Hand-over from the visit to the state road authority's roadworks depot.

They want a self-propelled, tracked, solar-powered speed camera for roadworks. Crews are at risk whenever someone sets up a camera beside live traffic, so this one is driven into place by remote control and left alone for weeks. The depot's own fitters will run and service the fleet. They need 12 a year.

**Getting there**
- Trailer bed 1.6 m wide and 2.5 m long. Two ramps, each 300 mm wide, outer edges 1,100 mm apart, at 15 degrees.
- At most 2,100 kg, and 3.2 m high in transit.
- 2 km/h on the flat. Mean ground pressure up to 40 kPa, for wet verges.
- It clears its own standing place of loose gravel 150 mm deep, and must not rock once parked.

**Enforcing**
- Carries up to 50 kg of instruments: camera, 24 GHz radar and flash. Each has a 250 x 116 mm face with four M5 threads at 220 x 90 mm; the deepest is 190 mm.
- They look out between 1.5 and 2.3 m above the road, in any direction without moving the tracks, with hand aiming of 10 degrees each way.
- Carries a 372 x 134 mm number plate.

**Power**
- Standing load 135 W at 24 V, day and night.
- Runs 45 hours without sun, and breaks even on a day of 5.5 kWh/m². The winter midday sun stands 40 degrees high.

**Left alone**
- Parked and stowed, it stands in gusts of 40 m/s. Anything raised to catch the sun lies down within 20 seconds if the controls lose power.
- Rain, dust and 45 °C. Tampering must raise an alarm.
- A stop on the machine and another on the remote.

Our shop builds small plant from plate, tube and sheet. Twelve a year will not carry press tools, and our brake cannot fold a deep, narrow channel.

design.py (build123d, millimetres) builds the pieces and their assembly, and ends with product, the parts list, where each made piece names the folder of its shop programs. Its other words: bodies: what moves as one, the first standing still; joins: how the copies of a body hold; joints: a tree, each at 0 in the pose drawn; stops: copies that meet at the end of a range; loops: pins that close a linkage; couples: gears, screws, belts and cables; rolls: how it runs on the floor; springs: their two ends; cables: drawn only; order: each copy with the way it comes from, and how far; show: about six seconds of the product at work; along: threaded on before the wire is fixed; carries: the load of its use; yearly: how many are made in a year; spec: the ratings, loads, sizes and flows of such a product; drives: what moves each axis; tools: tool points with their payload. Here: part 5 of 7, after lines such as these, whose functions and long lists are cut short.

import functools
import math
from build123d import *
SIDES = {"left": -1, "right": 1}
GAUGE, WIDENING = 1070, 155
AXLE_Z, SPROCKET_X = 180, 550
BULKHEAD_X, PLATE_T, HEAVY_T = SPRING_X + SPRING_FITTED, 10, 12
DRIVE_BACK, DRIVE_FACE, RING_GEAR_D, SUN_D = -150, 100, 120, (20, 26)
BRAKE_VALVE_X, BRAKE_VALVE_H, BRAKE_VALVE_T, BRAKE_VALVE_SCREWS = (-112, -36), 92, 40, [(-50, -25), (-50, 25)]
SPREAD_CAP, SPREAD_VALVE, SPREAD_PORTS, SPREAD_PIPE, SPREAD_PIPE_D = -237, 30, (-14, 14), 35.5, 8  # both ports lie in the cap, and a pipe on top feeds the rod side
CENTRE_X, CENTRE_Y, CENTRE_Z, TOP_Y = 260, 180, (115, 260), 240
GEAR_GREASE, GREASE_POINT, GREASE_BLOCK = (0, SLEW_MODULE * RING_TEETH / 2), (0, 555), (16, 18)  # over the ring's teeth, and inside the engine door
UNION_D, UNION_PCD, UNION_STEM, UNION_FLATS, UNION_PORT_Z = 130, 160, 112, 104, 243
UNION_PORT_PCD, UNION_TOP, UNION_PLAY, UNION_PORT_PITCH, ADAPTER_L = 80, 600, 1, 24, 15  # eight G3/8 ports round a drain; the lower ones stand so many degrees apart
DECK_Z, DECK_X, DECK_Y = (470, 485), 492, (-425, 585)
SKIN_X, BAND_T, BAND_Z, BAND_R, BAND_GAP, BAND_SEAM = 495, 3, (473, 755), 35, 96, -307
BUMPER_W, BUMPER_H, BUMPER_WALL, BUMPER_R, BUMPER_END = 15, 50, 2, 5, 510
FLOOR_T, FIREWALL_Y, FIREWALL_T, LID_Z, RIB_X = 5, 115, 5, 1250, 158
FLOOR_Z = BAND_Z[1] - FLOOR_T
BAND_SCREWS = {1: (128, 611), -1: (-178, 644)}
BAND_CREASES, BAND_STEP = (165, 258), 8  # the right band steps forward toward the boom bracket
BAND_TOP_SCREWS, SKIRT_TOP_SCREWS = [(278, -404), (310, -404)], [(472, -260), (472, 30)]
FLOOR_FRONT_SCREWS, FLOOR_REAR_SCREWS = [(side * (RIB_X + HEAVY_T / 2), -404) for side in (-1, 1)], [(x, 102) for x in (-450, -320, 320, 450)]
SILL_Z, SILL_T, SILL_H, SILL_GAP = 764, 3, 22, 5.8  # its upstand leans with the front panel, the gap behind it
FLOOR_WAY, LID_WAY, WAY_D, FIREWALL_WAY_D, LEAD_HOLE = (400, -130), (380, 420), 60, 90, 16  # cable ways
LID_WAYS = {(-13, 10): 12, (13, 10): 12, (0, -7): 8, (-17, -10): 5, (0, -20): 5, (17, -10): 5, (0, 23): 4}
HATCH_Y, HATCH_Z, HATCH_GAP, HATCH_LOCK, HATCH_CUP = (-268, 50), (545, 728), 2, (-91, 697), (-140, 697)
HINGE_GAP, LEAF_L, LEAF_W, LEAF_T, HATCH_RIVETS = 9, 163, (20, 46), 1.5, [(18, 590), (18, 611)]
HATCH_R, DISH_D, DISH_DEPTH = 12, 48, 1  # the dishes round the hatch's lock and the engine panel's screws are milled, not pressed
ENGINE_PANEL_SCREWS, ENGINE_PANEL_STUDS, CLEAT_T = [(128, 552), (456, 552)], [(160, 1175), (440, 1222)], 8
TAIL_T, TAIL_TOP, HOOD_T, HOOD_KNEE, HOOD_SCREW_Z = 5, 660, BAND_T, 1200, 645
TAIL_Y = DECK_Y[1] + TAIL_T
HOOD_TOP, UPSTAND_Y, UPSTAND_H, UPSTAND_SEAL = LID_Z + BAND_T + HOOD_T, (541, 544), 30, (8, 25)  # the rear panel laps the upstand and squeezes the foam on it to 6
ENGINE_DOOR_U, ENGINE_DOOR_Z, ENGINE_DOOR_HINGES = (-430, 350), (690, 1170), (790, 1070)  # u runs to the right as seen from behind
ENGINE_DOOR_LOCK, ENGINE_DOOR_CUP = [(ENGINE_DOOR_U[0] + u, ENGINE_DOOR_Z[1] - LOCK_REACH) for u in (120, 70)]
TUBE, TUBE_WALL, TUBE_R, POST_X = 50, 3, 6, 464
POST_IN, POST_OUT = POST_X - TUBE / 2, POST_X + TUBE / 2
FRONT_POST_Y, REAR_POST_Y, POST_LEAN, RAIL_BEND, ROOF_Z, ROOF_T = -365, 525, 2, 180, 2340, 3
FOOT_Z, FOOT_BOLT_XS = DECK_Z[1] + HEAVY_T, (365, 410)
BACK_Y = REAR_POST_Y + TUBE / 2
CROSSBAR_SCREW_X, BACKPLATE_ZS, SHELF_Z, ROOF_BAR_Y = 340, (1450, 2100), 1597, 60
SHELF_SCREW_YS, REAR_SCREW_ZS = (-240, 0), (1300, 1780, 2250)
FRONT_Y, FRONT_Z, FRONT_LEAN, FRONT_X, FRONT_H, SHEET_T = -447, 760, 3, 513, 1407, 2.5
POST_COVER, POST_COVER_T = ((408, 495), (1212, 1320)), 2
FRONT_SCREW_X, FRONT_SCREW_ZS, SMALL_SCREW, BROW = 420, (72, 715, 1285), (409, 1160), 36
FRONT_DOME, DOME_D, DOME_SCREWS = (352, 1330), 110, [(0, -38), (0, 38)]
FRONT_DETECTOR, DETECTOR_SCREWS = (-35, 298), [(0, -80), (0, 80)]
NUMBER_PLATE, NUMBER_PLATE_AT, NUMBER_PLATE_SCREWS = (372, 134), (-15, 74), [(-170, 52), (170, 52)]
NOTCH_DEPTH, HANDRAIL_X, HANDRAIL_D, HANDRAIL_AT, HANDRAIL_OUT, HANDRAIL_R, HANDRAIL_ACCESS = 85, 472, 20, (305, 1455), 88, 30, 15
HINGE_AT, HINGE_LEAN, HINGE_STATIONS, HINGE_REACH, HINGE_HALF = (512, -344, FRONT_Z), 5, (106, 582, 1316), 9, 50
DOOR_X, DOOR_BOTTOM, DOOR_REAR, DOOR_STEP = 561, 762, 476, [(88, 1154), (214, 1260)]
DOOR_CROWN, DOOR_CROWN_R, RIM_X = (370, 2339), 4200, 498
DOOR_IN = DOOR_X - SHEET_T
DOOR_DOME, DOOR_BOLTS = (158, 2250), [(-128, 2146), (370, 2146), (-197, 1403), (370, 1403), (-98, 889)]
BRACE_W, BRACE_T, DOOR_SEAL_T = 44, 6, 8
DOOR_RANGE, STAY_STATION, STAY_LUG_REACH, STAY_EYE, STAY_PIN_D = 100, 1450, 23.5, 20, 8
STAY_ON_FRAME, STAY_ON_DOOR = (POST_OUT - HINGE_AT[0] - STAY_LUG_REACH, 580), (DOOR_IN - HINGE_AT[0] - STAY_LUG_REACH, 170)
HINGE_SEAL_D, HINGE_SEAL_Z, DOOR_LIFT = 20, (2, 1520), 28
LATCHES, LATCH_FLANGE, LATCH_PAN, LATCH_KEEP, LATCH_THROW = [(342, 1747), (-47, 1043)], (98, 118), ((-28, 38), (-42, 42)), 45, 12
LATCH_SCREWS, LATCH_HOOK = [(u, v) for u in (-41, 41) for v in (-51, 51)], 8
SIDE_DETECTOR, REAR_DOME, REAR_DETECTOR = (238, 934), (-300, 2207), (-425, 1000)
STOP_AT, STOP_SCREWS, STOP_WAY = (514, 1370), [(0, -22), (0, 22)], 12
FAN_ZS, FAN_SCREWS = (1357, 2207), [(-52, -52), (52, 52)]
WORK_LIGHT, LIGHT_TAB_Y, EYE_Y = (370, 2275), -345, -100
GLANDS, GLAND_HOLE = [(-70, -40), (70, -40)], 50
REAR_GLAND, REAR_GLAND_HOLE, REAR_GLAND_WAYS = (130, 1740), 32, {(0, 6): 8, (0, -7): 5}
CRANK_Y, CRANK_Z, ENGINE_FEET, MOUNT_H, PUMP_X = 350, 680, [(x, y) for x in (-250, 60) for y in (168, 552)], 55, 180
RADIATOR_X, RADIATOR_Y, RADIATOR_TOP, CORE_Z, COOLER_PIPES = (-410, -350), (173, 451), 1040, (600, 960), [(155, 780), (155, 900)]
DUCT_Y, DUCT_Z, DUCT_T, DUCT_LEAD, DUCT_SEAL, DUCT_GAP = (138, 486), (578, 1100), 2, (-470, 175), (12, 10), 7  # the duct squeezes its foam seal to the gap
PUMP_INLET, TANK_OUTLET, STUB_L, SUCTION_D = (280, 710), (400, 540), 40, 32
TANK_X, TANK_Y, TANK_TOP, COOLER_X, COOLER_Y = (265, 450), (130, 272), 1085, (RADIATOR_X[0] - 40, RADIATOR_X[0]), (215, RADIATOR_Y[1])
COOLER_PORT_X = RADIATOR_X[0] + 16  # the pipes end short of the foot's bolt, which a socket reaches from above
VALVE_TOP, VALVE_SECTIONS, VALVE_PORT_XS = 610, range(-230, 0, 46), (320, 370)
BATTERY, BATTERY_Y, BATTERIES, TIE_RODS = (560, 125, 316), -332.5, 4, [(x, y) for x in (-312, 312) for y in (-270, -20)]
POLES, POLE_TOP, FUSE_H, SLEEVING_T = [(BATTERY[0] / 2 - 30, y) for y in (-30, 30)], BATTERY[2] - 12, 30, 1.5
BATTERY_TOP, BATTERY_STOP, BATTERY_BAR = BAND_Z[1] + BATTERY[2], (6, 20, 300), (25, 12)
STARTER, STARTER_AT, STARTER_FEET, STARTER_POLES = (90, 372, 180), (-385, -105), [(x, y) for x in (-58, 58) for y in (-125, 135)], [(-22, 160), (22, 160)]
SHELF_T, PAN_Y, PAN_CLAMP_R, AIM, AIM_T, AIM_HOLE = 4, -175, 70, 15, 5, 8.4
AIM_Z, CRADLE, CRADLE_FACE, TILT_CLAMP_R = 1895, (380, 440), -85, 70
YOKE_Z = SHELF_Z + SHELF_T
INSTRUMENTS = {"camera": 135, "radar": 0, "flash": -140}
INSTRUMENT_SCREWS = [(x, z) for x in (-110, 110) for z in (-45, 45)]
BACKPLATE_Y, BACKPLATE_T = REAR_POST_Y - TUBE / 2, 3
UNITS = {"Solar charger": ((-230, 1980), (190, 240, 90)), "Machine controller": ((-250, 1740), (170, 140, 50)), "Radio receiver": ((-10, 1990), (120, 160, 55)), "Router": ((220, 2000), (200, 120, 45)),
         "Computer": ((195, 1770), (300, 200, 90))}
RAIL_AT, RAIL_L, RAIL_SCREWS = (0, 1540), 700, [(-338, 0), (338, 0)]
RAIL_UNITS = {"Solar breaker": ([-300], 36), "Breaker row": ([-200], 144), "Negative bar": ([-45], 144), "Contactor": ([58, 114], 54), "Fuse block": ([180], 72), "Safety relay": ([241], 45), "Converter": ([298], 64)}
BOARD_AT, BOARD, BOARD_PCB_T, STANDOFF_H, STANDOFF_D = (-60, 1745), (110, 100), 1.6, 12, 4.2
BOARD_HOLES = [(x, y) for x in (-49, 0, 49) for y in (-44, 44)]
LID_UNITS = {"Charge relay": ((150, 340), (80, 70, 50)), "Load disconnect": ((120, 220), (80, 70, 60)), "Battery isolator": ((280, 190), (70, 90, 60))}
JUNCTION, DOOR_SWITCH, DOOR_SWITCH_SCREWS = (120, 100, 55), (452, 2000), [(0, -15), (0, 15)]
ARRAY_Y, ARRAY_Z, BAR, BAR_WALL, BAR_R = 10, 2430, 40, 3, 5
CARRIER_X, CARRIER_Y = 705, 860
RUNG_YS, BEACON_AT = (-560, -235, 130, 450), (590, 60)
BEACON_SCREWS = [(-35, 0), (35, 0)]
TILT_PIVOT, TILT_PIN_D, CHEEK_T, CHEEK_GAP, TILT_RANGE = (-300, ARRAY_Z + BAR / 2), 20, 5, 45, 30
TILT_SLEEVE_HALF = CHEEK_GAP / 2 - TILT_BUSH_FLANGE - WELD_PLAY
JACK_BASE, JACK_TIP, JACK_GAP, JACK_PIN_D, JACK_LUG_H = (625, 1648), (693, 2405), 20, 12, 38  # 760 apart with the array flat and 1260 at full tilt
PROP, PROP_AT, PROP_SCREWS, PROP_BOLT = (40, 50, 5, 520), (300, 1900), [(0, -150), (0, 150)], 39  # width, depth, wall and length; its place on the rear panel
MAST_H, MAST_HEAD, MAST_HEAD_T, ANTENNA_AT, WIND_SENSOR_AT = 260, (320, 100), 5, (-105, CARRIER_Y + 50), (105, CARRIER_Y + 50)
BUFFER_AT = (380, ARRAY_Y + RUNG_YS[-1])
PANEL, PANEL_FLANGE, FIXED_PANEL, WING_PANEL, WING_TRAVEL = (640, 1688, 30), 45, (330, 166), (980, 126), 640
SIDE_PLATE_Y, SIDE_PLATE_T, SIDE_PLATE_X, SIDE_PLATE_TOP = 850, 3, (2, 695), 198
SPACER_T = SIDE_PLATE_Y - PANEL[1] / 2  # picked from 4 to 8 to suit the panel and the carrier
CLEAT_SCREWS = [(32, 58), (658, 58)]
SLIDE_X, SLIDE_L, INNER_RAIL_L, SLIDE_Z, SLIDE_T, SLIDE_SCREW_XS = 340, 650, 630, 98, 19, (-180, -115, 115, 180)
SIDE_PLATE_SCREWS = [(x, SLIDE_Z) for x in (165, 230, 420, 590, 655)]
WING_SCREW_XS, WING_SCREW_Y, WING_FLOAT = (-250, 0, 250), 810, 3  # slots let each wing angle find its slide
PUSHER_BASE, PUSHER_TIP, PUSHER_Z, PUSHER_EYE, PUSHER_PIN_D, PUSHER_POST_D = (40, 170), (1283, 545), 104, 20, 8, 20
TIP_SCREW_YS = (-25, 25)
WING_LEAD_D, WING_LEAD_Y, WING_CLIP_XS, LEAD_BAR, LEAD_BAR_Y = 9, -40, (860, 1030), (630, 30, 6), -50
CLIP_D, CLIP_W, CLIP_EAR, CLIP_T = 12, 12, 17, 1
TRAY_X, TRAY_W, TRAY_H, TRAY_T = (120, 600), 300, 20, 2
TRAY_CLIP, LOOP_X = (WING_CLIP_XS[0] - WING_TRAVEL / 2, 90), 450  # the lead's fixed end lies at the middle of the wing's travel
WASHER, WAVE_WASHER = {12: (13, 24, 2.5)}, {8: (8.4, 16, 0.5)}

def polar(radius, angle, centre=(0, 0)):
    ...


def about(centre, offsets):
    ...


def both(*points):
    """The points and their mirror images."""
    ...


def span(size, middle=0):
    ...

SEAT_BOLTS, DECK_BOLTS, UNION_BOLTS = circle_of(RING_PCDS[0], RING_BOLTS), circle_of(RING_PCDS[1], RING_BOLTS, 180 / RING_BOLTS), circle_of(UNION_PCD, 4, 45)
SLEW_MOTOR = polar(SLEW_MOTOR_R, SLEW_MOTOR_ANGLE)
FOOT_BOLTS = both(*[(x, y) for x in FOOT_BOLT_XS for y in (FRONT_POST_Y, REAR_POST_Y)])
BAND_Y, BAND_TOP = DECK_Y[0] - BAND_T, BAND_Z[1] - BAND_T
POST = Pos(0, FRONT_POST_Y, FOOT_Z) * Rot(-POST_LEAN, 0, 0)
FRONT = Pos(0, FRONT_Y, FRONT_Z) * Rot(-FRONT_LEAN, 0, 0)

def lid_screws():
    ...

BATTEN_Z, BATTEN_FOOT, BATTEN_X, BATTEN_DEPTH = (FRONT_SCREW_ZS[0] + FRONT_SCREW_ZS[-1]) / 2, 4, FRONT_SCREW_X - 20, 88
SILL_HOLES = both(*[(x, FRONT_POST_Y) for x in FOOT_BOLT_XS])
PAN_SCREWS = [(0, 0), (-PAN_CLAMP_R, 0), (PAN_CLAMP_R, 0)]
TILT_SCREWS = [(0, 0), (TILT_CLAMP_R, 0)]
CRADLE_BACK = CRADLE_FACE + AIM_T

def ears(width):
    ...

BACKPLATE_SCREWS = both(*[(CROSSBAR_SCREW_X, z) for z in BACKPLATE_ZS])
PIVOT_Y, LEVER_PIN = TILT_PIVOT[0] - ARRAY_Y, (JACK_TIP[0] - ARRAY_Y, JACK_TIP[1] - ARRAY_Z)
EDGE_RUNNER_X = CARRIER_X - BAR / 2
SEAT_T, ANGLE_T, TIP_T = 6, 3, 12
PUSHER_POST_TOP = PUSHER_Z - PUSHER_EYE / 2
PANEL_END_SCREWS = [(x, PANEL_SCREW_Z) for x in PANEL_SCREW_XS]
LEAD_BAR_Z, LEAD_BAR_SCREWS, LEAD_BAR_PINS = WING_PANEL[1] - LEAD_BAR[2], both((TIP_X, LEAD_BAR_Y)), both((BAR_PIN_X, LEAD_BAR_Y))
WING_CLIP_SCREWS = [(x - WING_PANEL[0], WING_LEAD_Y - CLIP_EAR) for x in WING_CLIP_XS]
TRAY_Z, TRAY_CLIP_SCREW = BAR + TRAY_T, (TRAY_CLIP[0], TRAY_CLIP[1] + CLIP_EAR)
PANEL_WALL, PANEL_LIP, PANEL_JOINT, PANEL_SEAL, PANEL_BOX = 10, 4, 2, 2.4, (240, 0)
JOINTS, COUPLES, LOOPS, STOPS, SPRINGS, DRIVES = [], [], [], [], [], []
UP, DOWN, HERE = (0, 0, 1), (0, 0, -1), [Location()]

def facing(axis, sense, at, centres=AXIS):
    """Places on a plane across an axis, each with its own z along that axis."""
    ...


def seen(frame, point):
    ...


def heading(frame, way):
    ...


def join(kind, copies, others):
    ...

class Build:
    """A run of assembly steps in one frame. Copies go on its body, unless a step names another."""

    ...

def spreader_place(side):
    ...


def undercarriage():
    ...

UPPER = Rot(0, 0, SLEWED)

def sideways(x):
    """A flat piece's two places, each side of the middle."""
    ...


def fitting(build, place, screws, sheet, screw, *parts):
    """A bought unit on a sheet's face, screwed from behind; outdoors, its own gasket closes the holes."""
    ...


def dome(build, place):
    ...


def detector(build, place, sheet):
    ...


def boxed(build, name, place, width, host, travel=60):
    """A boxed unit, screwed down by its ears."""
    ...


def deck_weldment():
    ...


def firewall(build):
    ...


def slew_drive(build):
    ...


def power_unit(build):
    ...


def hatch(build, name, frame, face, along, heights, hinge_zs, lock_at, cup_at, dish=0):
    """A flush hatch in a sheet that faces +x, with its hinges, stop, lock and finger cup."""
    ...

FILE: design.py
def base_band(build):
    floor = Build("upper body", UPPER)
    bank, length, width = Pos(0, BATTERY_Y + (BATTERIES - 1) * BATTERY[1] / 2, BAND_Z[1]), BATTERY[0], BATTERIES * BATTERY[1]
    edges = [bank * Rot(0, 0, angle) * Pos(size / 2, 0, 0) for angle, size in ((0, length), (180, length), (270, width), (90, width))]
    stops = floor.put("Battery stop", edges[:3], UP, 40, weld=floor.put("Floor", HERE))
    floor.fix("Floor grommet", facing("z", 1, BAND_Z[1], [FLOOR_WAY]), 20)
    floor.fix("Tie rod M8x360", facing("z", 1, FLOOR_Z + 350, TIE_RODS))
    floor.fix("Nut M8", facing("z", -1, FLOOR_Z, TIE_RODS))
    build.take("floor", floor, UP, 520)
    build.fix("Button screw M6x16", facing("z", 1, BAND_Z[1], FLOOR_FRONT_SCREWS + FLOOR_REAR_SCREWS))
    for edge, backing in zip(edges, stops + ["Firewall-1"]):
        build.put("Battery pad", [edge], heading(edge, (-1, 0, 0)), 120, glue=[backing])
    for hand, side in SIDES.items():
        corner = Build("upper body", UPPER)
        sheet = corner.put(f"{hand.title()} band", HERE)
        corner.put("Corner bumper", [Pos(0, 0, DECK_Z[0] + BUMPER_H / 2) * Rot(0, 90 - 90 * side, 0)], (side, -1, 0), 60, weld=sheet)
        build.take(f"{hand} band", corner, [(side * 20, -20, 0), (side * 100, 0, 0), (0, -200, 0)] if side > 0 else [(0, -200, 0)])
    build.fix("Button screw M8x12", facing("y", -1, BAND_Y, [BAND_SCREWS[-1]]))
    build.fix("Button screw M8x20", facing("y", -1, BAND_Y - BAND_STEP, [BAND_SCREWS[1]]))
    build.put("Left skirt", HERE, (-1, 0, 0), 80)
    side = Build("upper body", UPPER)
    hatch(side, "Hatch", side.put("Hatch skirt", HERE), SKIN_X, HATCH_Y, HATCH_Z, [sum(HATCH_Z) / 2], HATCH_LOCK, HATCH_CUP, DISH_DEPTH)
    side.put("Rivet 4x4.5", facing("x", 1, SKIN_X, HATCH_RIVETS), (1, 0, 0), 20, "hatch")
    build.take("hatch skirt", side, (1, 0, 0), 80)
    build.fix("Button screw M5x8", facing("z", 1, BAND_Z[1] + BAND_T, both(*BAND_TOP_SCREWS, *SKIRT_TOP_SCREWS)))

def batteries(build):
    places = [Pos(0, BATTERY_Y + k * BATTERY[1], BAND_Z[1]) for k in range(BATTERIES)]
    for place in places:
        build.put("Battery", [place], UP, 520)
    for k, (_, y) in enumerate(TIE_RODS[:2]):
        clamp, place = Build("upper body", UPPER), [Pos(0, y, BATTERY_TOP + SLEEVING_T)]
        clamp.put("Clamp sleeve", place, (1, 0, 0), 650, glue=clamp.put("Battery clamp", place))
        build.take(f"battery clamp {k + 1}", clamp, UP, 200)
    build.fix("Lock nut M8", facing("z", 1, BATTERY_TOP + SLEEVING_T + BATTERY_BAR[1], TIE_RODS))
    build.fix("Terminal fuse", [place * Pos(*POLES[0], POLE_TOP) for place in places])
    build.put("Starter battery", [Pos(*STARTER_AT, BAND_Z[1])], UP, 520)
    build.fix("Button screw M6x12", facing("z", 1, BAND_Z[1] + FLOOR_T, about(STARTER_AT, STARTER_FEET)))


def stay_frame(side):
    """Across a door's hinge line, at the top of the stay's lugs."""
    return Pos(side * HINGE_AT[0], *HINGE_AT[1:]) * Rot(-HINGE_LEAN, 0, 0) * Pos(0, 0, STAY_STATION)


def stay_lug(side, pin):
    """A lug's place at one of the stay's pins, with its root toward the outside."""
    return [stay_frame(side) * Pos(side * pin[0], pin[1], -HEAVY_T / 2) * Rot(0, 90 - 90 * side, 0)]


def canopy():
    build = Build("upper body", UPPER)
    roof = build.put("Roof", HERE)
    rails = build.put("Roof rail", sideways(POST_X), (0, 1, -1), 100, weld=roof)
    posts = build.put("Rear post", [Pos(x, y, 0) for x, y in both((POST_X, REAR_POST_Y))], DOWN, 40)
    for y in (ROOF_BAR_Y, REAR_POST_Y):
        build.put("Crossbar", [Pos(0, y, ROOF_Z - TUBE / 2)], DOWN, 100, weld=rails + roof)
    waist = build.put("Crossbar", [Pos(0, REAR_POST_Y, LID_Z - TUBE / 2)], (0, 1, 0), 100, weld=posts)
    build.rivet_nuts(6, facing("z", 1, LID_Z, both((CROSSBAR_SCREW_X, REAR_POST_Y))), waist)
    for z in BACKPLATE_ZS:
        bar = build.put("Crossbar", [Pos(0, REAR_POST_Y, z) * Rot(90, 0, 0)], (0, 1, 0), 100, weld=posts)
        build.rivet_nuts(6, facing("y", -1, BACKPLATE_Y, both((CROSSBAR_SCREW_X, z))), bar)
    anchor = build.put("Crossbar", [Pos(0, REAR_POST_Y, JACK_BASE[1])], (0, 1, 0), 100, weld=posts)
    build.put("Jack lug", sideways((JACK_GAP + PLATE_T) / 2), (0, 1, 0), 40, weld=anchor)
    lid = build.put("Engine lid", HERE, [(0, 0, 20), (0, -100, 0), (1100, 0, 0)], weld=waist + posts)
    sill = build.put("Front sill", HERE, [(0, 30, 0), (0, 0, -400)], weld=rails)
    for side, rail, post in zip(SIDES.values(), rails, posts):
        join("weld", [post], [rail])
        outward, x = (side, 0, 0), side * POST_X
        ledge = build.put("Shelf rail", [Pos(x, 0, 0)], outward, 100, weld=[rail, post])
        build.rivet_nuts(6, facing("z", 1, SHELF_Z, [(x, y) for y in SHELF_SCREW_YS]), ledge)
        build.rivet_nuts(6, facing("y", 1, BACK_Y, [(x, z) for z in REAR_SCREW_ZS]), [post])
        for y, leg in ((FRONT_POST_Y, rail), (REAR_POST_Y, post)):
            build.put("Canopy foot", [Pos(0, y, 0) * Rot(0, 0, 90 - 90 * side)], DOWN, 40, weld=[leg])
        batten = build.put("Panel batten", [FRONT * Pos(0, 0, BATTEN_Z) * Rot(0, 90 - 90 * side, 0)], (0, -1, 0), 120, weld=[rail] + sill)
        build.rivet_nuts(6, [FRONT * place for place in facing("y", -1, SHEET_T, [(side * FRONT_SCREW_X, z) for z in FRONT_SCREW_ZS])], batten)
        frame = build.put("Side frame", [Pos(side * (POST_OUT + BAND_T / 2), 0, 0)], outward, 40, weld=[rail, post] + lid + sill)
        build.put("Stay lug", stay_lug(side, STAY_ON_FRAME), [(0, -150, 0), (side * 150, 0, 0)], weld=frame)
        cheeks = build.put("Pivot cheek", [Pos(x + way * (CHEEK_GAP + CHEEK_T) / 2, 0, 0) for way in (-side, side)], (0, -1, 1), 100, weld=roof)
        build.put("Cheek strut", [Pos(x, 0, 0)], (0, -1, 0), 60, weld=cheeks)
        build.put("Light tab", [Pos(side * WORK_LIGHT[0], LIGHT_TAB_Y + CHEEK_T / 2, WORK_LIGHT[1]) * Rot(0, 0, 90 - 90 * side)], (0, -1, 0), 60, weld=cheeks[:1])
        build.put("Lifting eye", [Pos(x, 0, 0)], UP, 100, weld=roof)
    for side in SIDES.values():
        build.put("Door seal", [Pos(side * (DECK_X + DOOR_SEAL_T / 2), 0, 0)], (side, 0, 0), 30, glue=[f"Side frame-{(3 + side) // 2}"])
        fitting(build, facing("x", side, side * DECK_X, [DOOR_SWITCH])[0], DOOR_SWITCH_SCREWS, BAND_T, "Button screw M4x10", "Door switch")
        light = facing("y", -1, LIGHT_TAB_Y, [(side * WORK_LIGHT[0], WORK_LIGHT[1])])[0]
        join("glue", *zip(build.unit(light, (0, -1, 0), 60, "Work light", "Light lens")))
        build.fix("Lock nut M8", [light * Pos(0, 0, -CHEEK_T) * Rot(180, 0, 0)], 14, after=[(0, 0, 150)])
    build.fix("Cable bush", facing("x", 1, DECK_X, [STOP_AT]), 60, glue=posts[1:])
    build.rivet_nuts(4, [FRONT * place for place in facing("y", -1, SHEET_T, [SMALL_SCREW])], batten)
    build.put("Sill seal", [FRONT], (0, -1, 0), 30, glue=sill)
    top = ROOF_Z + ROOF_T
    build.rivet_nuts(5, facing("z", 1, LID_Z + BAND_T, lid_screws()), lid)
    build.put("Lid insulation", HERE, DOWN, 800, glue=lid)
    build.fix("Lid grommet", facing("z", 1, LID_Z + BAND_T, [LID_WAY]), 20, glue=lid)
    build.fix("Roof gland", facing("z", 1, top, GLANDS), 20, glue=roof)
    build.fix("Carrier buffer", facing("z", 1, top, both(BUFFER_AT)))
    build.fix("Lock nut M8", facing("z", -1, ROOF_Z, both(BUFFER_AT)))
    return build


def electrics(build):
    rack = Build("upper body", UPPER * facing("y", -1, BACKPLATE_Y - BACKPLATE_T)[0])
    plate = rack.put("Backplate", HERE)
    rack.put("Standoff M3x12", facing("z", 1, -BACKPLATE_T, about(BOARD_AT, BOARD_HOLES)), DOWN, 30, press=plate)
    lift = STANDOFF_H - BACKPLATE_T
    rack.put("Relay board", [Pos(*BOARD_AT, lift)], UP, 40)
    rack.fix("Button screw M3x6", facing("z", 1, lift + BOARD_PCB_T, about(BOARD_AT, BOARD_HOLES)), 20)
    for name, (at, size) in UNITS.items():
        boxed(rack, name, Pos(at), size[0], plate, 120)
    rack.rivet_nuts(5, facing("z", 1, 0, about(RAIL_AT, RAIL_SCREWS)), plate)
    rail = rack.put("DIN rail", [Pos(RAIL_AT)], UP, 100)
    rack.fix("Button screw M5x10", facing("z", 1, 1, about(RAIL_AT, RAIL_SCREWS)), 20)
    for name, (xs, _) in RAIL_UNITS.items():
        rack.put(name, [Pos(RAIL_AT[0] + x, RAIL_AT[1]) for x in xs], (1, 0, 0), RAIL_L + 50, clamp=rail)
    build.take("backplate", rack, (0, -1, 0), 1100)
    build.fix("Button screw M6x16", facing("y", -1, BACKPLATE_Y - BACKPLATE_T, BACKPLATE_SCREWS))
    for name, (at, size) in LID_UNITS.items():
        build.put(name, [Pos(*at, LID_Z + BAND_T)], [(0, 0, 10), (0, -900, 0)])
        build.fix("Button screw M5x12", facing("z", 1, LID_Z + BAND_T + 3, about(at, ears(size[0]))), 20, after=[(0, -900, 0)])


def clamp_screws(build, seats, grip, after, body=None):
    """They lock the aim; the spring washers bridge the slots."""
    build.fix("Wave washer M8", seats, 20, body)
    build.fix("Button screw M8x20", [seat * Pos(0, 0, WAVE_WASHER[8][2]) for seat in seats], body=body)
    build.fix("Lock nut M8", [seat * Pos(0, 0, -grip) * Rot(180, 0, 0) for seat in seats], 20, body, after)


def instruments(build):
    shelf = build.put("Instrument shelf", HERE, [(0, 60, 45), (1100, 0, 0)])
    build.fix("Button screw M6x16", facing("z", 1, YOKE_Z, both(*[(POST_X, y) for y in SHELF_SCREW_YS])))
    yoke = build.put("Pan yoke", [Pos(0, PAN_Y, YOKE_Z)], [(0, 0, 10), (0, -400, 0)], body="pan yoke")
    clamp_screws(build, facing("z", 1, YOKE_Z + AIM_T, about((0, PAN_Y), PAN_SCREWS)), AIM_T + SHELF_T, [(0, 0, -40), (0, -500, 0)])
    head = Build("instrument head", UPPER * Pos(0, PAN_Y, AIM_Z))
    cradle = head.put("Instrument cradle", HERE)
    for name, z in zip(("Enforcement camera", "Radar", "Infrared flash"), INSTRUMENTS.values()):
        head.put(name, facing("y", -1, CRADLE_BACK, [(0, z)]), (0, 1, 0), 220)
        head.fix("Button screw M5x12", facing("y", -1, CRADLE_FACE, about((0, z), INSTRUMENT_SCREWS)), 20)
    build.take("instrument head", head, (0, -1, 0), 450)
    for side in SIDES.values():
        clamp_screws(build, facing("x", side, side * (CRADLE[0] / 2 + AIM_T), about((PAN_Y, AIM_Z), TILT_SCREWS)), 2 * AIM_T, [(0, 300, 0)], head.body)
    build.joint("camera pan", "hinge", "pan yoke", (0, PAN_Y, YOKE_Z), UP, range=[-AIM, AIM], holds_by=yoke + shelf)
    build.joint("camera tilt", "hinge", head.body, (0, PAN_Y, AIM_Z), (1, 0, 0), on="pan yoke", range=[-AIM, AIM], holds_by=cradle + yoke)


def hinge_places(side, angle, stations=HINGE_STATIONS):
    """Along a door's hinge line, with the lobe turned by angle from the outward direction."""
    return [Pos(side * HINGE_AT[0], *HINGE_AT[1:]) * Rot(-HINGE_LEAN, 0, 0) * Pos(0, 0, z) * Rot(0, 0, 90 + side * (angle - 90)) for z in stations]


def front(build):
    face = Build("upper body", UPPER)
    panel = face.put("Front panel", [FRONT])
    for hand, side in SIDES.items():
        face.put(f"{hand.title()} hinge pin", hinge_places(side, -90), (0, 1, 0), 60, weld=panel)
        face.put("Hinge seal", hinge_places(side, 180, [0]), (-side, 0, 0), 40, glue=panel)
    face.frame = UPPER * FRONT
    face.put("Brow seal", HERE, (0, 1, 0), 20, glue=panel)
    face.put("Window seal", HERE, "threaded")  # pressed on round the opening's edge
    face.put("Window pane", HERE, (0, -1, 0), 40)
    for place in facing("y", -1, 0, both(FRONT_DOME)):
        dome(face, place)
    detector(face, facing("y", -1, 0, [FRONT_DETECTOR])[0], SHEET_T)
    face.rivet_nuts(5, facing("y", -1, 0, about(NUMBER_PLATE_AT, NUMBER_PLATE_SCREWS)), panel)
    face.put("Number plate", facing("y", -1, 0, [NUMBER_PLATE_AT]), (0, -1, 0), 30)
    face.fix("Button screw M5x12", facing("y", -1, -2, about(NUMBER_PLATE_AT, NUMBER_PLATE_SCREWS)), 20)
    build.take("front panel", face, (0, -1, 0), 300)
    build.put("Post cover", [FRONT], (0, -1, 0), 30)
    *plain, covered = facing("y", -1, 0, both(*[(FRONT_SCREW_X, z) for z in FRONT_SCREW_ZS]))
    build.fix("Panel screw M6x16", [FRONT * place for place in (*plain, covered * Pos(0, 0, POST_COVER_T))])
    build.fix("Panel screw M4x12", [FRONT * place for place in facing("y", -1, 0, [SMALL_SCREW])])
    build.put("Handrail", [POST * Pos(HANDRAIL_X, -TUBE / 2, 0)], heading(POST, (0, -1, 0)), 150)
    build.fix("Cap screw M8x16", [POST * place for place in facing("y", 1, TUBE_WALL - TUBE / 2, [(HANDRAIL_X, z) for z in HANDRAIL_AT])], 150, after=[(0, 0, 60), (300, 0, 0)])


def door(build, hand):
    side, body = SIDES[hand], f"{hand} door"
    leaf, inward = Build(body, UPPER), (-side, 0, 0)
    skin = leaf.put(f"{hand.title()} door", HERE)
    for name in ("Door rim", "Door cap"):
        leaf.put(name, [Pos(side * (DOOR_IN + RIM_X) / 2, 0, 0)], inward, 100, weld=skin)
    leaf.put(f"{hand.title()} hinge socket", hinge_places(side, 45), (-side, -1, 0), 60, weld=skin)
    leaf.put("Door brace", [Pos(side * (DOOR_IN - BRACE_T / 2), 0, 0)], inward, 100)
    leaf.fix("Button screw M6x10", facing("x", side, side * DOOR_X, DOOR_BOLTS))
    leaf.put("Stay lug", stay_lug(side, STAY_ON_DOOR), inward, 100, weld=skin)
    top, name = stay_frame(side), f"{hand} stay"
    base, tip = ((top * Pos(side * u, v, STAY_EYE / 2)).position for u, v in (STAY_ON_FRAME, STAY_ON_DOOR))
    pins, upward = [top * Pos(side * u, v, STAY_EYE) for u, v in (STAY_ON_FRAME, STAY_ON_DOOR)], Vector(heading(top, UP))
    stay = leaf.unit(Location(Plane(base, x_dir=upward.cross(tip - base), z_dir=tip - base)), inward, 150, ("Door stay", name), ("Stay rod", f"{name} rod"))
    leaf.fix("Shoulder screw 8x20", pins[1:], 35, after=[(-side * 150, 0, 0)])
    leaf.rivet_nuts(4, facing("x", side, side * DOOR_X, [hole for latch in LATCHES for hole in about(latch, LATCH_SCREWS)]), skin)
    dome(leaf, facing("x", side, side * DOOR_X, [DOOR_DOME])[0])
    line, drawn = hinge_places(side, 0)[0], {}
    build.take(body, leaf, [tuple(DOOR_LIFT * v for v in heading(line, UP)), (side * 200, 0, 0)])
    build.fix("Shoulder screw 8x20", pins[:1], 35, after=[(-side * 80, 0, 0), (0, 300, 0)])
    build.joint(f"{name} swing", "hinge", name, base, upward)
    build.joint(f"{name} stroke", "slide", f"{name} rod", base, tip - base, on=name)
    LOOPS.append({"between": [f"{name} rod", body], "at": seen(UPPER, tip), "axis": heading(UPPER, upward)})
    for name, latch in zip((f"{hand} upper latch", f"{hand} lower latch"), LATCHES):
        hooked = [(0, -LATCH_HOOK - 1, 0), (side * 29, 0, 0), (0, -7, 0), (side * 100, 0, 0)]
        parts = build.unit(facing("x", side, side * DOOR_X, [latch])[0], hooked, None, ("Paddle latch", body), ("Latch bolt", name))
        build.fix("Latch screw M4x12", facing("x", side, side * (DOOR_X + 3), about(latch, LATCH_SCREWS)), 20, body)
        build.joint(name, "slide", name, (side * (POST_OUT - 4), *latch), (0, 1, 0), on=body, range=[-LATCH_THROW, 0], holds_by=parts)
        build.stops(name, (-LATCH_THROW, 0), parts)
        drawn[name] = -LATCH_THROW
    build.joint(body, "hinge", body, line.position, [-side * v for v in heading(line, UP)], range=[0, DOOR_RANGE], after=drawn, holds_by="hand")
    build.stops(body, [DOOR_RANGE], stay)


def engine_covers(build):
    for side in SIDES.values():
        cover = Build("upper body", UPPER)
        sheet = cover.put("Engine panel" if side > 0 else "Radiator panel", [Pos(side * (SKIN_X - BAND_T / 2), 0, 0)])
        if side < 0:
            halves = cover.put("Air duct", [Pos(0, sum(DUCT_Y) / 2, sum(DUCT_Z) / 2)], (1, 0, 0), 100, weld=sheet)
            cover.put("Air duct", [Pos(0, sum(DUCT_Y) / 2, sum(DUCT_Z) / 2) * Rot(180, 0, 0)], (1, 0, 0), 100, weld=sheet)
            cover.fix("Duct grommet", facing("z", 1, DUCT_Z[1], [DUCT_LEAD]), 20, glue=halves)
        cover.put("Stud M6x12", facing("x", -side, side * SKIN_X, ENGINE_PANEL_STUDS), (side, 0, 0), 30, press=sheet)
        detector(cover, facing("x", side, side * SKIN_X, [SIDE_DETECTOR])[0], BAND_T)
        build.take(f"engine panel {side}", cover, (side, 0, 0), 120)
        build.fix("Button screw M8x12", facing("x", side, SKIN_X - DISH_DEPTH if side > 0 else -SKIN_X, ENGINE_PANEL_SCREWS))
        lower, upper = facing("x", -side, side * POST_OUT, ENGINE_PANEL_STUDS)
        build.fix("Nut M6", [lower], 12, after=[(0, 300, 0), (-side * 55, 0, 0), (0, 300, 0)])
        build.fix("Nut M6", [upper], 12, after=[(0, 0, -50), (-side * 55, 0, 0), (0, 300, 0)])
    hood = Build("upper body", UPPER)
    sheet = hood.put("Engine hood", HERE)
    upstand = hood.put("Hood upstand", HERE, UP, 40, weld=sheet)
    hood.frame = UPPER * Rot(0, 0, 90)
    hatch(hood, "Engine door", sheet, TAIL_Y + HOOD_T, ENGINE_DOOR_U, ENGINE_DOOR_Z, ENGINE_DOOR_HINGES, ENGINE_DOOR_LOCK, ENGINE_DOOR_CUP)
    hood.frame = UPPER
    detector(hood, facing("y", 1, TAIL_Y + HOOD_T, [REAR_DETECTOR])[0] * Rot(0, 0, 180), HOOD_T)
    build.take("engine hood", hood, (0, 1, 0), 150)
    build.fix("Button screw M6x10", facing("y", 1, TAIL_Y + HOOD_T, both((CROSSBAR_SCREW_X, HOOD_SCREW_Z))))
    build.fix("Button screw M6x16", facing("z", 1, HOOD_TOP, both((CROSSBAR_SCREW_X, REAR_POST_Y))), 20)
    build.put("Upstand seal", HERE, [(0, 0, 7), (0, 40, 0)], glue=upstand)


def rear(build):
    back = Build("upper body", UPPER)
    sheet = back.put("Rear panel", HERE)
    back.fix("Rear gland", [facing("y", 1, BACK_Y + SHEET_T, [REAR_GLAND])[0] * Rot(0, 0, 180)], 20, glue=sheet)
    fitting(back, facing("x", 1, DOOR_X, [STOP_AT])[0], STOP_SCREWS, SHEET_T, "Button screw M4x10", "Stop box", "Stop button")
    dome(back, facing("y", 1, BACK_Y + SHEET_T, [REAR_DOME])[0] * Rot(0, 0, 180))
    for place in facing("y", -1, BACK_Y, [(0, z) for z in FAN_ZS]):
        fitting(back, place, FAN_SCREWS, SHEET_T, "Button screw M4x10", "Filter fan")
    outer, seats, (x, z), (width, _, wall, _) = BACK_Y + SHEET_T, about(PROP_AT, PROP_SCREWS), PROP_AT, PROP
    back.rivet_nuts(6, facing("y", 1, outer, seats), sheet)
    back.put("Array prop", [Pos(x, outer, z)], (0, 1, 0), 60)
    back.fix("Panel screw M6x16", facing("y", 1, outer + wall, seats), 60)
    back.fix("Bolt M8x50", facing("x", 1, x + width / 2, [(outer + PROP_BOLT, z)]), 60)
    back.fix("Lock nut M8", facing("x", -1, x - width / 2, [(outer + PROP_BOLT, z)]))
    build.take("rear panel", back, (0, 1, 0), 150)
    build.fix("Panel screw M6x16", facing("y", 1, BACK_Y + SHEET_T, both(*[(POST_X, z) for z in REAR_SCREW_ZS])))


ARRAY = UPPER * Pos(0, ARRAY_Y, ARRAY_Z)


def carrier():
    build = Build("carrier", ARRAY)
    ends = build.put("End bar", [Pos(0, CARRIER_Y - BAR / 2, 0)])
    centre = build.put("Centre runner", HERE, (0, -1, 0), 40, weld=ends)
    pivots = []
    for hand, side in SIDES.items():  # each runner is reamed by itself; a bar through both sleeves holds them in line while the carrier is welded
        runner = Build("carrier", ARRAY)
        pivots += runner.put("Pivot runner", [Pos(side * POST_X, 0, 0)])
        runner.put("Pivot sleeve", facing("x", 1, side * POST_X, [(PIVOT_Y, BAR / 2)]), (-side, 0, 0), 80, weld=pivots[-1:])
        build.take(f"{hand} pivot runner", runner, (0, -1, 0), 40)
    join("weld", pivots, ends)
    edges = build.put("Edge runner", sideways(EDGE_RUNNER_X), (0, -1, 0), 40, weld=ends)
    ends = ends + build.put("End bar", [Pos(0, BAR / 2 - CARRIER_Y, 0)], (0, -1, 0), 40, weld=centre + pivots + edges)
    for side, pivot, edge, end in zip(SIDES.values(), pivots, edges, ends[::-1]):
        half = Rot(0, 0, 90 - 90 * side)
        build.put("Rung", [Pos(0, y, 0) * half for y in RUNG_YS], UP, 60, weld=centre + [pivot])
        short = build.put("Short rung", [Pos(0, y, 0) * half for y in (RUNG_YS[0], BEACON_AT[1], RUNG_YS[-1])], UP, 60, weld=[pivot, edge])
        build.rivet_nuts(5, facing("z", -1, 0, about((side * BEACON_AT[0], BEACON_AT[1]), BEACON_SCREWS)), short[1:2])
        build.put("Plate cleat", [Pos(0, side * (SIDE_PLATE_Y - CLEAT_T / 2), 0)], UP, 40, weld=[end])
        tray = build.put("Lead tray", [half], UP, 40, weld=[pivot, short[1]])  # stitch welds, from below
        build.rivet_nuts(4, [half * place for place in facing("z", 1, TRAY_Z, [TRAY_CLIP_SCREW])], tray)
    build.put("Tilt lever", sideways((JACK_GAP + PLATE_T) / 2), DOWN, 60, weld=centre)
    build.put("Mast head", HERE, UP, 40, weld=build.put("Mast", HERE, (0, 1, 0), 40, weld=ends[:1]))
    for y in (-PUSHER_BASE[1], PUSHER_BASE[1]):
        seat = build.put("Pusher seat", [Pos(0, y, 0)], UP, 40, weld=centre)
        build.fix("Pusher post", facing("z", 1, BAR + SEAT_T, both((PUSHER_BASE[0], y))), weld=seat)
    for side, sleeve in zip(SIDES.values(), ("Pivot sleeve-1", "Pivot sleeve-2")):
        for way in (-1, 1):
            build.fix("Polymer bush", facing("x", way, side * POST_X + way * TILT_SLEEVE_HALF, [(PIVOT_Y, BAR / 2)]), 25, press=[sleeve])
        beacon = facing("z", -1, 0, [(side * BEACON_AT[0], BEACON_AT[1])])[0]
        build.fix("Beacon", [beacon])
        build.fix("Button screw M5x16", [beacon * place for place in facing("z", 1, 6, BEACON_SCREWS)], 50)
    for name, at in (("Antenna", ANTENNA_AT), ("Wind sensor", WIND_SENSOR_AT)):
        build.fix(name, facing("z", 1, MAST_H + MAST_HEAD_T, [at]))
        build.fix("Nut M12", facing("z", -1, MAST_H, [at]))
    boxed(build, "Junction box", Pos(0, 0, BAR) * Rot(0, 0, 90), JUNCTION[0], centre)
    return build


def solar_panel(build, place, way=None, travel=None):
    names = build.unit(place, way, travel, "Panel frame", "Panel laminate", "Panel seal", "Panel glass", "Panel box")
    join("glue", names[1:3], names[:1])
    join("glue", names[3:], names[1:2])


def clipped(build, places):
    build.fix("Lead clip", places, 20)
    build.fix("Clip screw, thread lock", [place * Pos(0, 0, CLIP_T) for place in places], 20)


def wing(build, hand):
    """One half of the array: a sliding wing on two slides, its two actuators, and the fixed panel over it."""
    side, body, rails = SIDES[hand], f"{hand} wing", f"{hand} middle rails"
    half = ARRAY * Rot(0, 0, 90 - 90 * side)
    build.frame, part = half, Build(body, half)
    middle = Pos(WING_PANEL[0], 0, 0)
    solar_panel(part, middle * Pos(0, 0, WING_PANEL[1]))
    for end in (-1, 1):
        angle = middle * Rot(0, 0, 90 - 90 * end)
        part.put("Wing angle", [angle], DOWN, 60)
        part.fix("Button screw M6x12", [angle * p for p in facing("z", -1, WING_PANEL[1] - ANGLE_T, [(x, WING_SCREW_Y) for x in WING_SCREW_XS])], 70)
        tip = (PUSHER_TIP[0], end * PUSHER_TIP[1])
        part.put("Tip block", [Pos(*tip, WING_PANEL[1])], DOWN, 40)
        part.fix("Button screw M6x20", facing("z", -1, WING_PANEL[1] - TIP_T, about(tip, [(0, y) for y in TIP_SCREW_YS])))
    bar = Build(body, half * middle)
    bar.fix("Spring pin", facing("z", 1, LEAD_BAR_Z, LEAD_BAR_PINS), 20, press=bar.put("Lead bar", HERE))
    part.take(f"{hand} lead bar", bar, DOWN, 40)
    part.fix("Button screw M6x16", [middle * p for p in facing("z", -1, LEAD_BAR_Z, LEAD_BAR_SCREWS)])
    clipped(part, [middle * p for p in facing("z", -1, LEAD_BAR_Z, WING_CLIP_SCREWS)])
    slides = []
    for end in (-1, 1):
        place = Pos(SLIDE_X, end * SIDE_PLATE_Y, SLIDE_Z) * Rot(90 - 90 * end, 0, 0)
        slides.append(part.unit(place, (0, end, 0), 60, ("Outer rail", "carrier"), ("Middle rail", rails, Pos(WING_TRAVEL / 2, 0, 0)), ("Inner rail", body, Pos(WING_TRAVEL, 0, 0))))
        part.fix("Button screw M6x10", facing("y", -end, end * (SIDE_PLATE_Y - SLIDE_T - ANGLE_T), [(WING_PANEL[0] + end * x, SLIDE_Z) for x in SLIDE_SCREW_XS]), 20)
    for end in (-1, 1):
        outside = end * (SIDE_PLATE_Y + SIDE_PLATE_T)
        build.put("Side plate", [Pos(0, outside - end * SIDE_PLATE_T / 2, 0)], UP, 250)
        build.fix("Button screw M8x12", facing("y", end, outside, CLEAT_SCREWS))
    build.take(body, part, [(0, 0, 120), (800, 0, 0)])
    for end in (-1, 1):
        build.fix("Button screw M6x6", facing("y", end, end * (SIDE_PLATE_Y + SIDE_PLATE_T), SIDE_PLATE_SCREWS))
    clipped(build, facing("z", 1, TRAY_Z, [TRAY_CLIP_SCREW]))
    build.joint(body, "slide", body, (SLIDE_X, 0, SLIDE_Z), (1, 0, 0), range=[-WING_TRAVEL, 0])
    build.joint(rails, "slide", rails, (SLIDE_X, 0, SLIDE_Z), (1, 0, 0))
    build.stops(body, (-WING_TRAVEL, 0), slides[0][1:])
    COUPLES.append({"follows": rails, "drive": body, "ratio": 0.5, "between": slides[0][1:], "unit": True})

    for end in (-1, 1):
        name = f"{hand} pusher {(3 + end) // 2}"
        base, tip = (Vector(x, end * y, PUSHER_Z) for x, y in (PUSHER_BASE, PUSHER_TIP))
        place = Location(Plane(base, x_dir=Vector(UP).cross(tip - base), z_dir=tip - base))
        pusher = build.unit(place, [(tip - base).normalized() * 30, (0, 0, -5), (1500, 0, 0)], None, ("Pusher body", name), ("Pusher rod", f"{name} rod"))
        build.fix("Shoulder screw 8x20", [Pos(base.X, base.Y, PUSHER_POST_TOP + PUSHER_EYE)])
        build.fix("Shoulder screw 8x20", [Pos(tip.X, tip.Y, PUSHER_POST_TOP) * Rot(180, 0, 0)], body=body)
        build.joint(f"{name} swing", "hinge", name, base, UP)
        build.joint(f"{name} stroke", "slide", f"{name} rod", base, tip - base, on=name)
        LOOPS.append({"between": [f"{name} rod", body], "at": seen(half, tip), "axis": UP})
    DRIVES.append({"joint": body, "by": pusher, "rated": 440, "peak": 480, "speed": 25, "brake": True})

    fixed = Pos(FIXED_PANEL[0], 0, FIXED_PANEL[1])
    solar_panel(build, fixed, UP, 60)
    for end in (-1, 1):
        build.put("Panel spacer", [fixed * Pos(0, end * (SIDE_PLATE_Y - SPACER_T / 2), 0)], UP, 40)
        build.fix("Button screw M6x16", facing("y", end, end * (SIDE_PLATE_Y + SIDE_PLATE_T), about(FIXED_PANEL, PANEL_END_SCREWS)))


def shouldered(build, name, nut, x, side, half, centre, body=None):
    """A shoulder screw through a fork along x, with its head outward, and its nut; at the tilt pivots both come from the front, under the carrier."""
    reach = [(0, 0, -75), (0, -1100, 0)] if centre == TILT_PIVOT else ()
    build.fix(name, facing("x", side, x + side * half, [centre]), 2 * half + 28, body, reach)
    build.fix(nut, facing("x", -side, x - side * half, [centre]), 30, body, reach)


def roof_array(build):
    base, tip = Vector(0, *JACK_BASE), Vector(0, *JACK_TIP)
    jack = build.unit(Location(Plane(base, x_dir=Vector(1, 0, 0).cross(tip - base), z_dir=tip - base)), (0, 1, 0), 150, ("Jack body", "jack"), ("Jack rod", "jack rod"))
    shouldered(build, "Shoulder screw 12x40", "Lock nut M10", 0, 1, JACK_GAP / 2 + PLATE_T, JACK_BASE)
    build.joint("jack swing", "hinge", "jack", base, (1, 0, 0))
    build.joint("jack stroke", "slide", "jack rod", base, tip - base, on="jack")
    LOOPS.append({"between": ["jack rod", "carrier"], "at": seen(UPPER, tip), "axis": heading(UPPER, (1, 0, 0))})
    array = carrier()
    for hand in SIDES:
        wing(array, hand)
    build.take("array", array, UP, 250)
    for side in SIDES.values():
        shouldered(build, "Shoulder screw 20x55", "Lock nut M16", side * POST_X, side, CHEEK_GAP / 2 + CHEEK_T, TILT_PIVOT)
    shouldered(build, "Shoulder screw 12x40", "Lock nut M10", 0, 1, JACK_GAP / 2 + PLATE_T, JACK_TIP, "carrier")
    build.joint("array tilt", "hinge", "carrier", (0, *TILT_PIVOT), (1, 0, 0), range=[0, TILT_RANGE])
    # 3 kN on an arm of 0.89 m or more; a gust of 25 m/s from behind asks 1900 N m at full tilt. The actuator's limit switches trip at both ends of the range
    # It has no brake on purpose: without current on its hold valve the accumulator's 890 N m and the array's weight lay the array on its buffers
    DRIVES.append({"joint": "array tilt", "by": jack, "rated": 2670, "peak": 2670, "speed": 2, "brake": False})


def upper_body():
    build = Build("upper body", UPPER)
    build.take("deck", deck_weldment(), UP, 200)
    build.fix("Bolt M12x35", facing("z", 1, DECK_Z[1], DECK_BOLTS), 50)
    slew_drive(build)
    firewall(build)
    power_unit(build)
    base_band(build)
    batteries(build)
    build.put("Cabinet seal", HERE, [(0, 0, 5), (0, -5, 0), (0, 0, 520)], glue=["Floor-1", "Firewall-1"])
    build.take("canopy", canopy(), UP, 900)
    for x, y in FOOT_BOLTS:
        build.fix("Bolt M12x25", facing("z", 1, FOOT_Z, [(x, y)]), 340, after=[(math.copysign(FOOT_BOLT_XS[0] - 10, x) - x, 0, 0), (0, math.copysign(300, y), 0)])
    build.fix("Blanking plug", facing("z", 1, SILL_Z + SILL_T, SILL_HOLES), 20, press=["Front sill-1"])
    electrics(build)
    instruments(build)
    engine_covers(build)
    front(build)
    for hand in SIDES:
        door(build, hand)
    rear(build)
    roof_array(build)
    return build


# Every screw without a lock nut is set with medium threadlocker. Each weldment is painted before its fittings go on,
ORDER = undercarriage().steps + upper_body().steps

CABLES = []
HOSE, RED, LEAD, DATA = "black rubber", "red plastic", "black plastic", "#2f62b5 plastic"

def course(d, *way):
    """Corners of a run, rounded to the cable's bend. A body's name or a frame holds for the corners after it."""
    body, frame, bodies, corners = "upper body", UPPER, [], []
    for item in way:
        if isinstance(item, str):
            body = item
        elif isinstance(item, Location):
            frame = item
        else:
            bodies.append(body)
            corners.append((frame * Pos(item)).position)
    legs = [b - a for a, b in zip(corners, corners[1:])]
    through = [(bodies[0], corners[0], legs[0])]
    for k, (before, after) in enumerate(zip(legs, legs[1:]), 1):
        room = min(before.length * (0.95 if k == 1 else 0.48), after.length * (0.95 if k == len(legs) - 1 else 0.48))
        back = min(room, max(3, 4 * d * math.tan(math.radians(before.get_angle(after)) / 2)))
        through += [(bodies[k], corners[k] - before.normalized() * back, before), (bodies[k], corners[k] + after.normalized() * back, after)]
    through.append((bodies[-1], corners[-1], legs[-1]))
    return [[on, [round(v, 1) for v in at], [round(v, 4) for v in run.normalized()]] for on, at, run in through]


def cable(d, finish, *way):
    CABLES.append({"d": d, "finish": finish, "through": course(d, *way)})


def wing_lead(hand, half):
    """Drag-chain cable, 2 x 2.5 mm2 in PUR: along the lead bar, in a free loop down on to the tray, and tied back outside the tray's wall to the junction box."""
    box, high, low, outside = WING_PANEL[0] + PANEL_BOX[0] - 28, LEAD_BAR_Z - CLIP_D / 2, TRAY_Z + CLIP_D / 2, TRAY_W / 2 + WING_LEAD_D
    (x, y), inboard, turning = TRAY_CLIP, TRAY_X[0] - 25, TRAY_X[1] + 50
    on_wing = course(WING_LEAD_D, half, f"{hand} wing", (box, 0, WING_PANEL[1] + 14), (1170, 0, WING_PANEL[1] + 14), (1120, -15, high), (1070, WING_LEAD_Y, high), (WING_CLIP_XS[0] - CLIP_W / 2, WING_LEAD_Y, high))
    # Nothing holds the loop's crown: it rolls half as far as the wing slides, and so keeps pace with the middle rails
    crown = [f"{hand} middle rails", seen(half, (LOOP_X, (WING_LEAD_Y + y) / 2, low)), heading(half, (0, 1, 0))]
    on_carrier = course(WING_LEAD_D, half, "carrier", (x - CLIP_W / 2, y, low), (turning, y, low), (turning, outside, low), (inboard, outside, low), (inboard, 40, 56), (JUNCTION[1] / 2, 40, 56))
    CABLES.append({"d": WING_LEAD_D, "finish": LEAD, "through": [*on_wing, crown, *on_carrier]})


def hydraulics():
    top, rear, (inlet_x, inlet_z), (outlet_x, outlet_z) = VALVE_TOP, TANK_Y[1], PUMP_INLET, TANK_OUTLET
    # The suction hose goes round in a loop, which takes up the engine's shake.
    cable(SUCTION_D, HOSE, (outlet_x, rear + STUB_L, outlet_z), (outlet_x, 555, outlet_z), (inlet_x, 555, inlet_z), (inlet_x, CRANK_Y + 50 + STUB_L, inlet_z))
    cable(16, HOSE, (225, CRANK_Y - 50, 708), (225, 0, 708), (VALVE_PORT_XS[0], 0, 708), (VALVE_PORT_XS[0], 0, top))
    # return, through the cooler to the tank's filter
    hot, (inlet, outlet) = RADIATOR_X[1], COOLER_PIPES
    cable(16, HOSE, (VALVE_PORT_XS[1], 5, top), (VALVE_PORT_XS[1], 5, 678), (205, 62, 678), (205, inlet[0], 678), (100, *inlet), (COOLER_PORT_X, *inlet))
    cable(16, HOSE, (COOLER_PORT_X, *outlet), (120, *outlet), (190, 190, outlet[1]), (TANK_X[0], 190, outlet[1]))
    # load signal to the pump, and the case drains of the pump and the travel motors
    cable(8, HOSE, (398, -20, top), (398, -20, 696), (398, 45, 696), (248, 70, 690), (248, CRANK_Y - 50, 690))
    cable(10, HOSE, (300, CRANK_Y, 745), (300, CRANK_Y, 830), (300, 430, 875), (300, 400, 960), (300, rear, 960))
    cable(10, HOSE, (0, 0, UNION_TOP), (0, 0, 715), (130, 62, 640), (228, 62, 640), (228, 105, 654), (228, 180, 654), (TANK_X[0], 180, 654))
    slew, *others = VALVE_SECTIONS
    for x, y, z in zip(VALVE_PORT_XS, (-150, -122), (655, 690)):
        cable(12, HOSE, (x, slew, top), (x, slew, z), (240, y - 20, z), (200, y, z), (SLEW_MOTOR[0] + 56, y, z))
    for x, side, z in zip(VALVE_PORT_XS, (1, -1), (650, 676)):
        for section, angle in zip(others, (-67.5, -22.5, 22.5, 67.5)):
            u, v = polar(UNION_PORT_PCD / 2, angle)
            cable(12, HOSE, (x, section, top), (x, section, z), (170, v - 10, z), (side * u, v, z), (side * u, v, UNION_TOP))
    for x, z in ((-222, 672), (-202, 692)):
        cable(8, HOSE, (x, 10, 640), (x, 10, z), (x, CRANK_Y - 110, z))
    # grease to the slewing ring's teeth
    half, level = GREASE_BLOCK[0] / 2, DECK_Z[1] + GREASE_BLOCK[1] / 2
    cable(6, LEAD, (GREASE_POINT[0], GREASE_POINT[1] - half, level), (GEAR_GREASE[0], GEAR_GREASE[1] + half, level))
    for y, z in ((330, 1000), (300, 572)):
        cable(28, HOSE, (hot, y, z), (-260, y, z))
    z, below = UNION_PORT_Z, ("centre frame", Location())

    def port(angle, straight=40):
        """From one of the union's lower ports, straight out past the hose's ferrule."""
        return [(*polar(UNION_D / 2 + out, angle), z) for out in (0, straight)]

    for hand, side in SIDES.items():
        y, front = side * (GAUGE / 2 + DRIVE_BACK - 30), SPROCKET_X + BRAKE_VALVE_X[0] - 1
        for angle, lane, leave, rise in ((UNION_PORT_PITCH, 62, 330, 20), (2 * UNION_PORT_PITCH, 78, 305, -20)):
            cable(12, HOSE, *below, *port(side * angle), (200, side * lane, z - 6), (leave, side * lane, z - 6), f"{hand} track", (375, y, AXLE_Z + rise), (front, y, AXLE_Z + rise))
        cable(8, HOSE, *below, *port(0), (200, side * 47, z - 6), (350, side * 47, z - 6), f"{hand} track", (385, y, AXLE_Z), (front + 1, y, AXLE_Z))
        cable(12, HOSE, *below, *port(side * 150), (-200, side * 62, z - 6), (-400, side * 62, z - 6), "ram barrel", (-540, side * 75, 385), (-677, side * 75, 342), (-677, side * 22, 342))
        # A spreader's two hoses turn round in the free room behind its cap.
        for k, height in enumerate(SPREAD_PORTS, 3):
            cable(10, HOSE, *below, *port(k * UNION_PORT_PITCH + 90 + 90 * side, 88), spreader_place(side), (0, height, 22 - 2 * CENTRE_Y), (0, height, SPREAD_CAP - ADAPTER_L))


def unit_edges(name):
    """Left, right, bottom and top of a unit on the backplate."""
    (x, z), (width, height, _) = UNITS[name]
    return *span(width, x), *span(height, z)


def lid_way(k):
    return about(LID_WAY, list(LID_WAYS))[k]


RACK_Y, UNDER, OVER = BACKPLATE_Y - 30, RAIL_AT[1] - 45, RAIL_AT[1] + 45
(SOLAR_BREAKER,), (BREAKERS,), (NEGATIVE_BAR,), CONTACTORS, (FUSE_BLOCK,), (SAFETY_RELAY,), (CONVERTER,) = ([RAIL_AT[0] + x for x in xs] for xs, _ in RAIL_UNITS.values())
PLUS, MINUS = ([middle + 18 * k - 63 for k in range(8)] for middle in (BREAKERS, NEGATIVE_BAR))
BOARD_Y, BOARD_IN, BOARD_OUT = BACKPLATE_Y - STANDOFF_H - BOARD_PCB_T / 2, BOARD_AT[1] - BOARD[1] / 2, BOARD_AT[1] + BOARD[1] / 2


def link(d, finish, start, end, z, y=RACK_Y):
    """Between two terminals (x, z) of the backplate, by way of a level run."""
    cable(d, finish, (start[0], y, start[1]), (start[0], y, z), (end[0], y, z), (end[0], y, end[1]))


def battery_leads():
    """Two strings of two. Each battery has its plus pole, with its fuse, in front."""
    x, post, fuse, lid = POLES[0][0], BAND_Z[1] + POLE_TOP - 9, BAND_Z[1] + POLE_TOP + FUSE_H / 2, LID_Z + 40
    poles = [BATTERY_Y + k * BATTERY[1] + y for k in range(BATTERIES) for _, y in POLES]
    (relay_x, relay_y), (cutout_x, cutout_y), (switch_x, switch_y) = (at for at, _ in LID_UNITS.values())
    for k in (1, 5):
        cable(12, LEAD, (x, poles[k], post + 9), (x, poles[k], post + 85), (x, poles[k + 1], post + 85), (x, poles[k + 1], fuse + FUSE_H / 2))
    cable(12, RED, (x + 12, poles[4], fuse), (355, poles[4], fuse), (355, poles[4], lid), (355, switch_y - 20, lid), (switch_x + 35, switch_y - 20, lid))
    cable(12, RED, (x + 12, poles[0], fuse), (378, poles[0], fuse), (378, 30, fuse), (378, 30, lid), (378, switch_y + 20, lid), (switch_x + 35, switch_y + 20, lid))
    cable(12, LEAD, (x + 10, poles[3], post), (335, poles[3], post), (335, poles[4], post - 50), (335, poles[6], post - 50), (335, poles[7], post), (x + 10, poles[7], post))
    # the starter battery: its plus to the isolator's second pole, its minus to the bank's
    (start_x, start_y), (earth_x, _), top = *about(STARTER_AT, STARTER_POLES), BAND_Z[1] + STARTER[2] + 12
    cable(12, RED, (start_x, start_y, top), (start_x, start_y, lid), (switch_x, start_y, lid), (switch_x, switch_y - 45, lid))
    cable(12, LEAD, (earth_x, start_y, top), (earth_x, start_y, post + 110), (x - 90, poles[7], post + 110), (x - 8, poles[7], post + 9))
    # the charge relay, between the isolator's two outlets
    for k, y in enumerate((relay_y - 15, relay_y + 15)):
        cable(8, RED, (switch_x - 26 + 12 * k, switch_y + 45, lid), (switch_x - 26 + 12 * k, y, lid), (relay_x + 40, y, lid))
    for k, (u, v) in enumerate(((relay_x - 40, relay_y), (cutout_x - 40, cutout_y + 22)), 1):
        cable(4, LEAD, (u, v, lid - 12), (MINUS[7 - 3 * k], v, lid - 12), (MINUS[7 - 3 * k], RACK_Y + 4, lid - 12), (MINUS[7 - 3 * k], RACK_Y + 4, UNDER))
    # starter and engine earth, through the lid
    plus, minus = lid_way(0), lid_way(1)
    cable(12, RED, (switch_x, switch_y + 45, lid + 6), (switch_x, plus[1], lid + 6), (*plus, lid + 6), (*plus, 1150), (220, 510, 900), (220, 510, 700), (120, 510, 700))
    cable(12, LEAD, (x, poles[7], post + 9), (x, poles[7], 1375), (minus[0], 300, 1375), (*minus, 1375), (*minus, 1100), (230, 385, 900), (120, 385, 900))
    cable(10, LEAD, (-170, CRANK_Y + 110, 640), (-170, 520, 640), (-170, 520, DECK_Z[1]))  # earth strap across the rubber mounts
    cable(8, RED, (-130, 475, 870), (-20, 475, 870), (-20, 490, 740))
    # the backplate's feed through the load disconnect, and the charger on the isolator's bank side
    cable(9, RED, (switch_x - 35, cutout_y, lid), (cutout_x + 40, cutout_y, lid))
    cable(9, RED, (cutout_x - 40, cutout_y, lid), (20, cutout_y, lid), (PLUS[7], 330, lid), (PLUS[7], RACK_Y + 4, lid), (PLUS[7], RACK_Y + 4, UNDER))
    cable(9, LEAD, (x, poles[3], post + 9), (x, poles[3], 1400), (MINUS[0], RACK_Y - 60, 1400), (MINUS[0], RACK_Y, 1440), (MINUS[0], RACK_Y, UNDER))
    _, right, bottom, _ = unit_edges("Solar charger")
    cable(8, RED, (switch_x - 35, switch_y - 20, lid), (-20, switch_y - 20, lid), (right - 15, 270, lid + 20), (right - 15, 412, 1380), (right - 15, 412, bottom))
    cable(8, LEAD, (MINUS[0], RACK_Y - 16, OVER), (MINUS[0], RACK_Y - 16, OVER + 12), (MINUS[0], RACK_Y - 40, 1625), (right - 10, RACK_Y - 40, 1700), (right - 10, RACK_Y - 40, bottom))
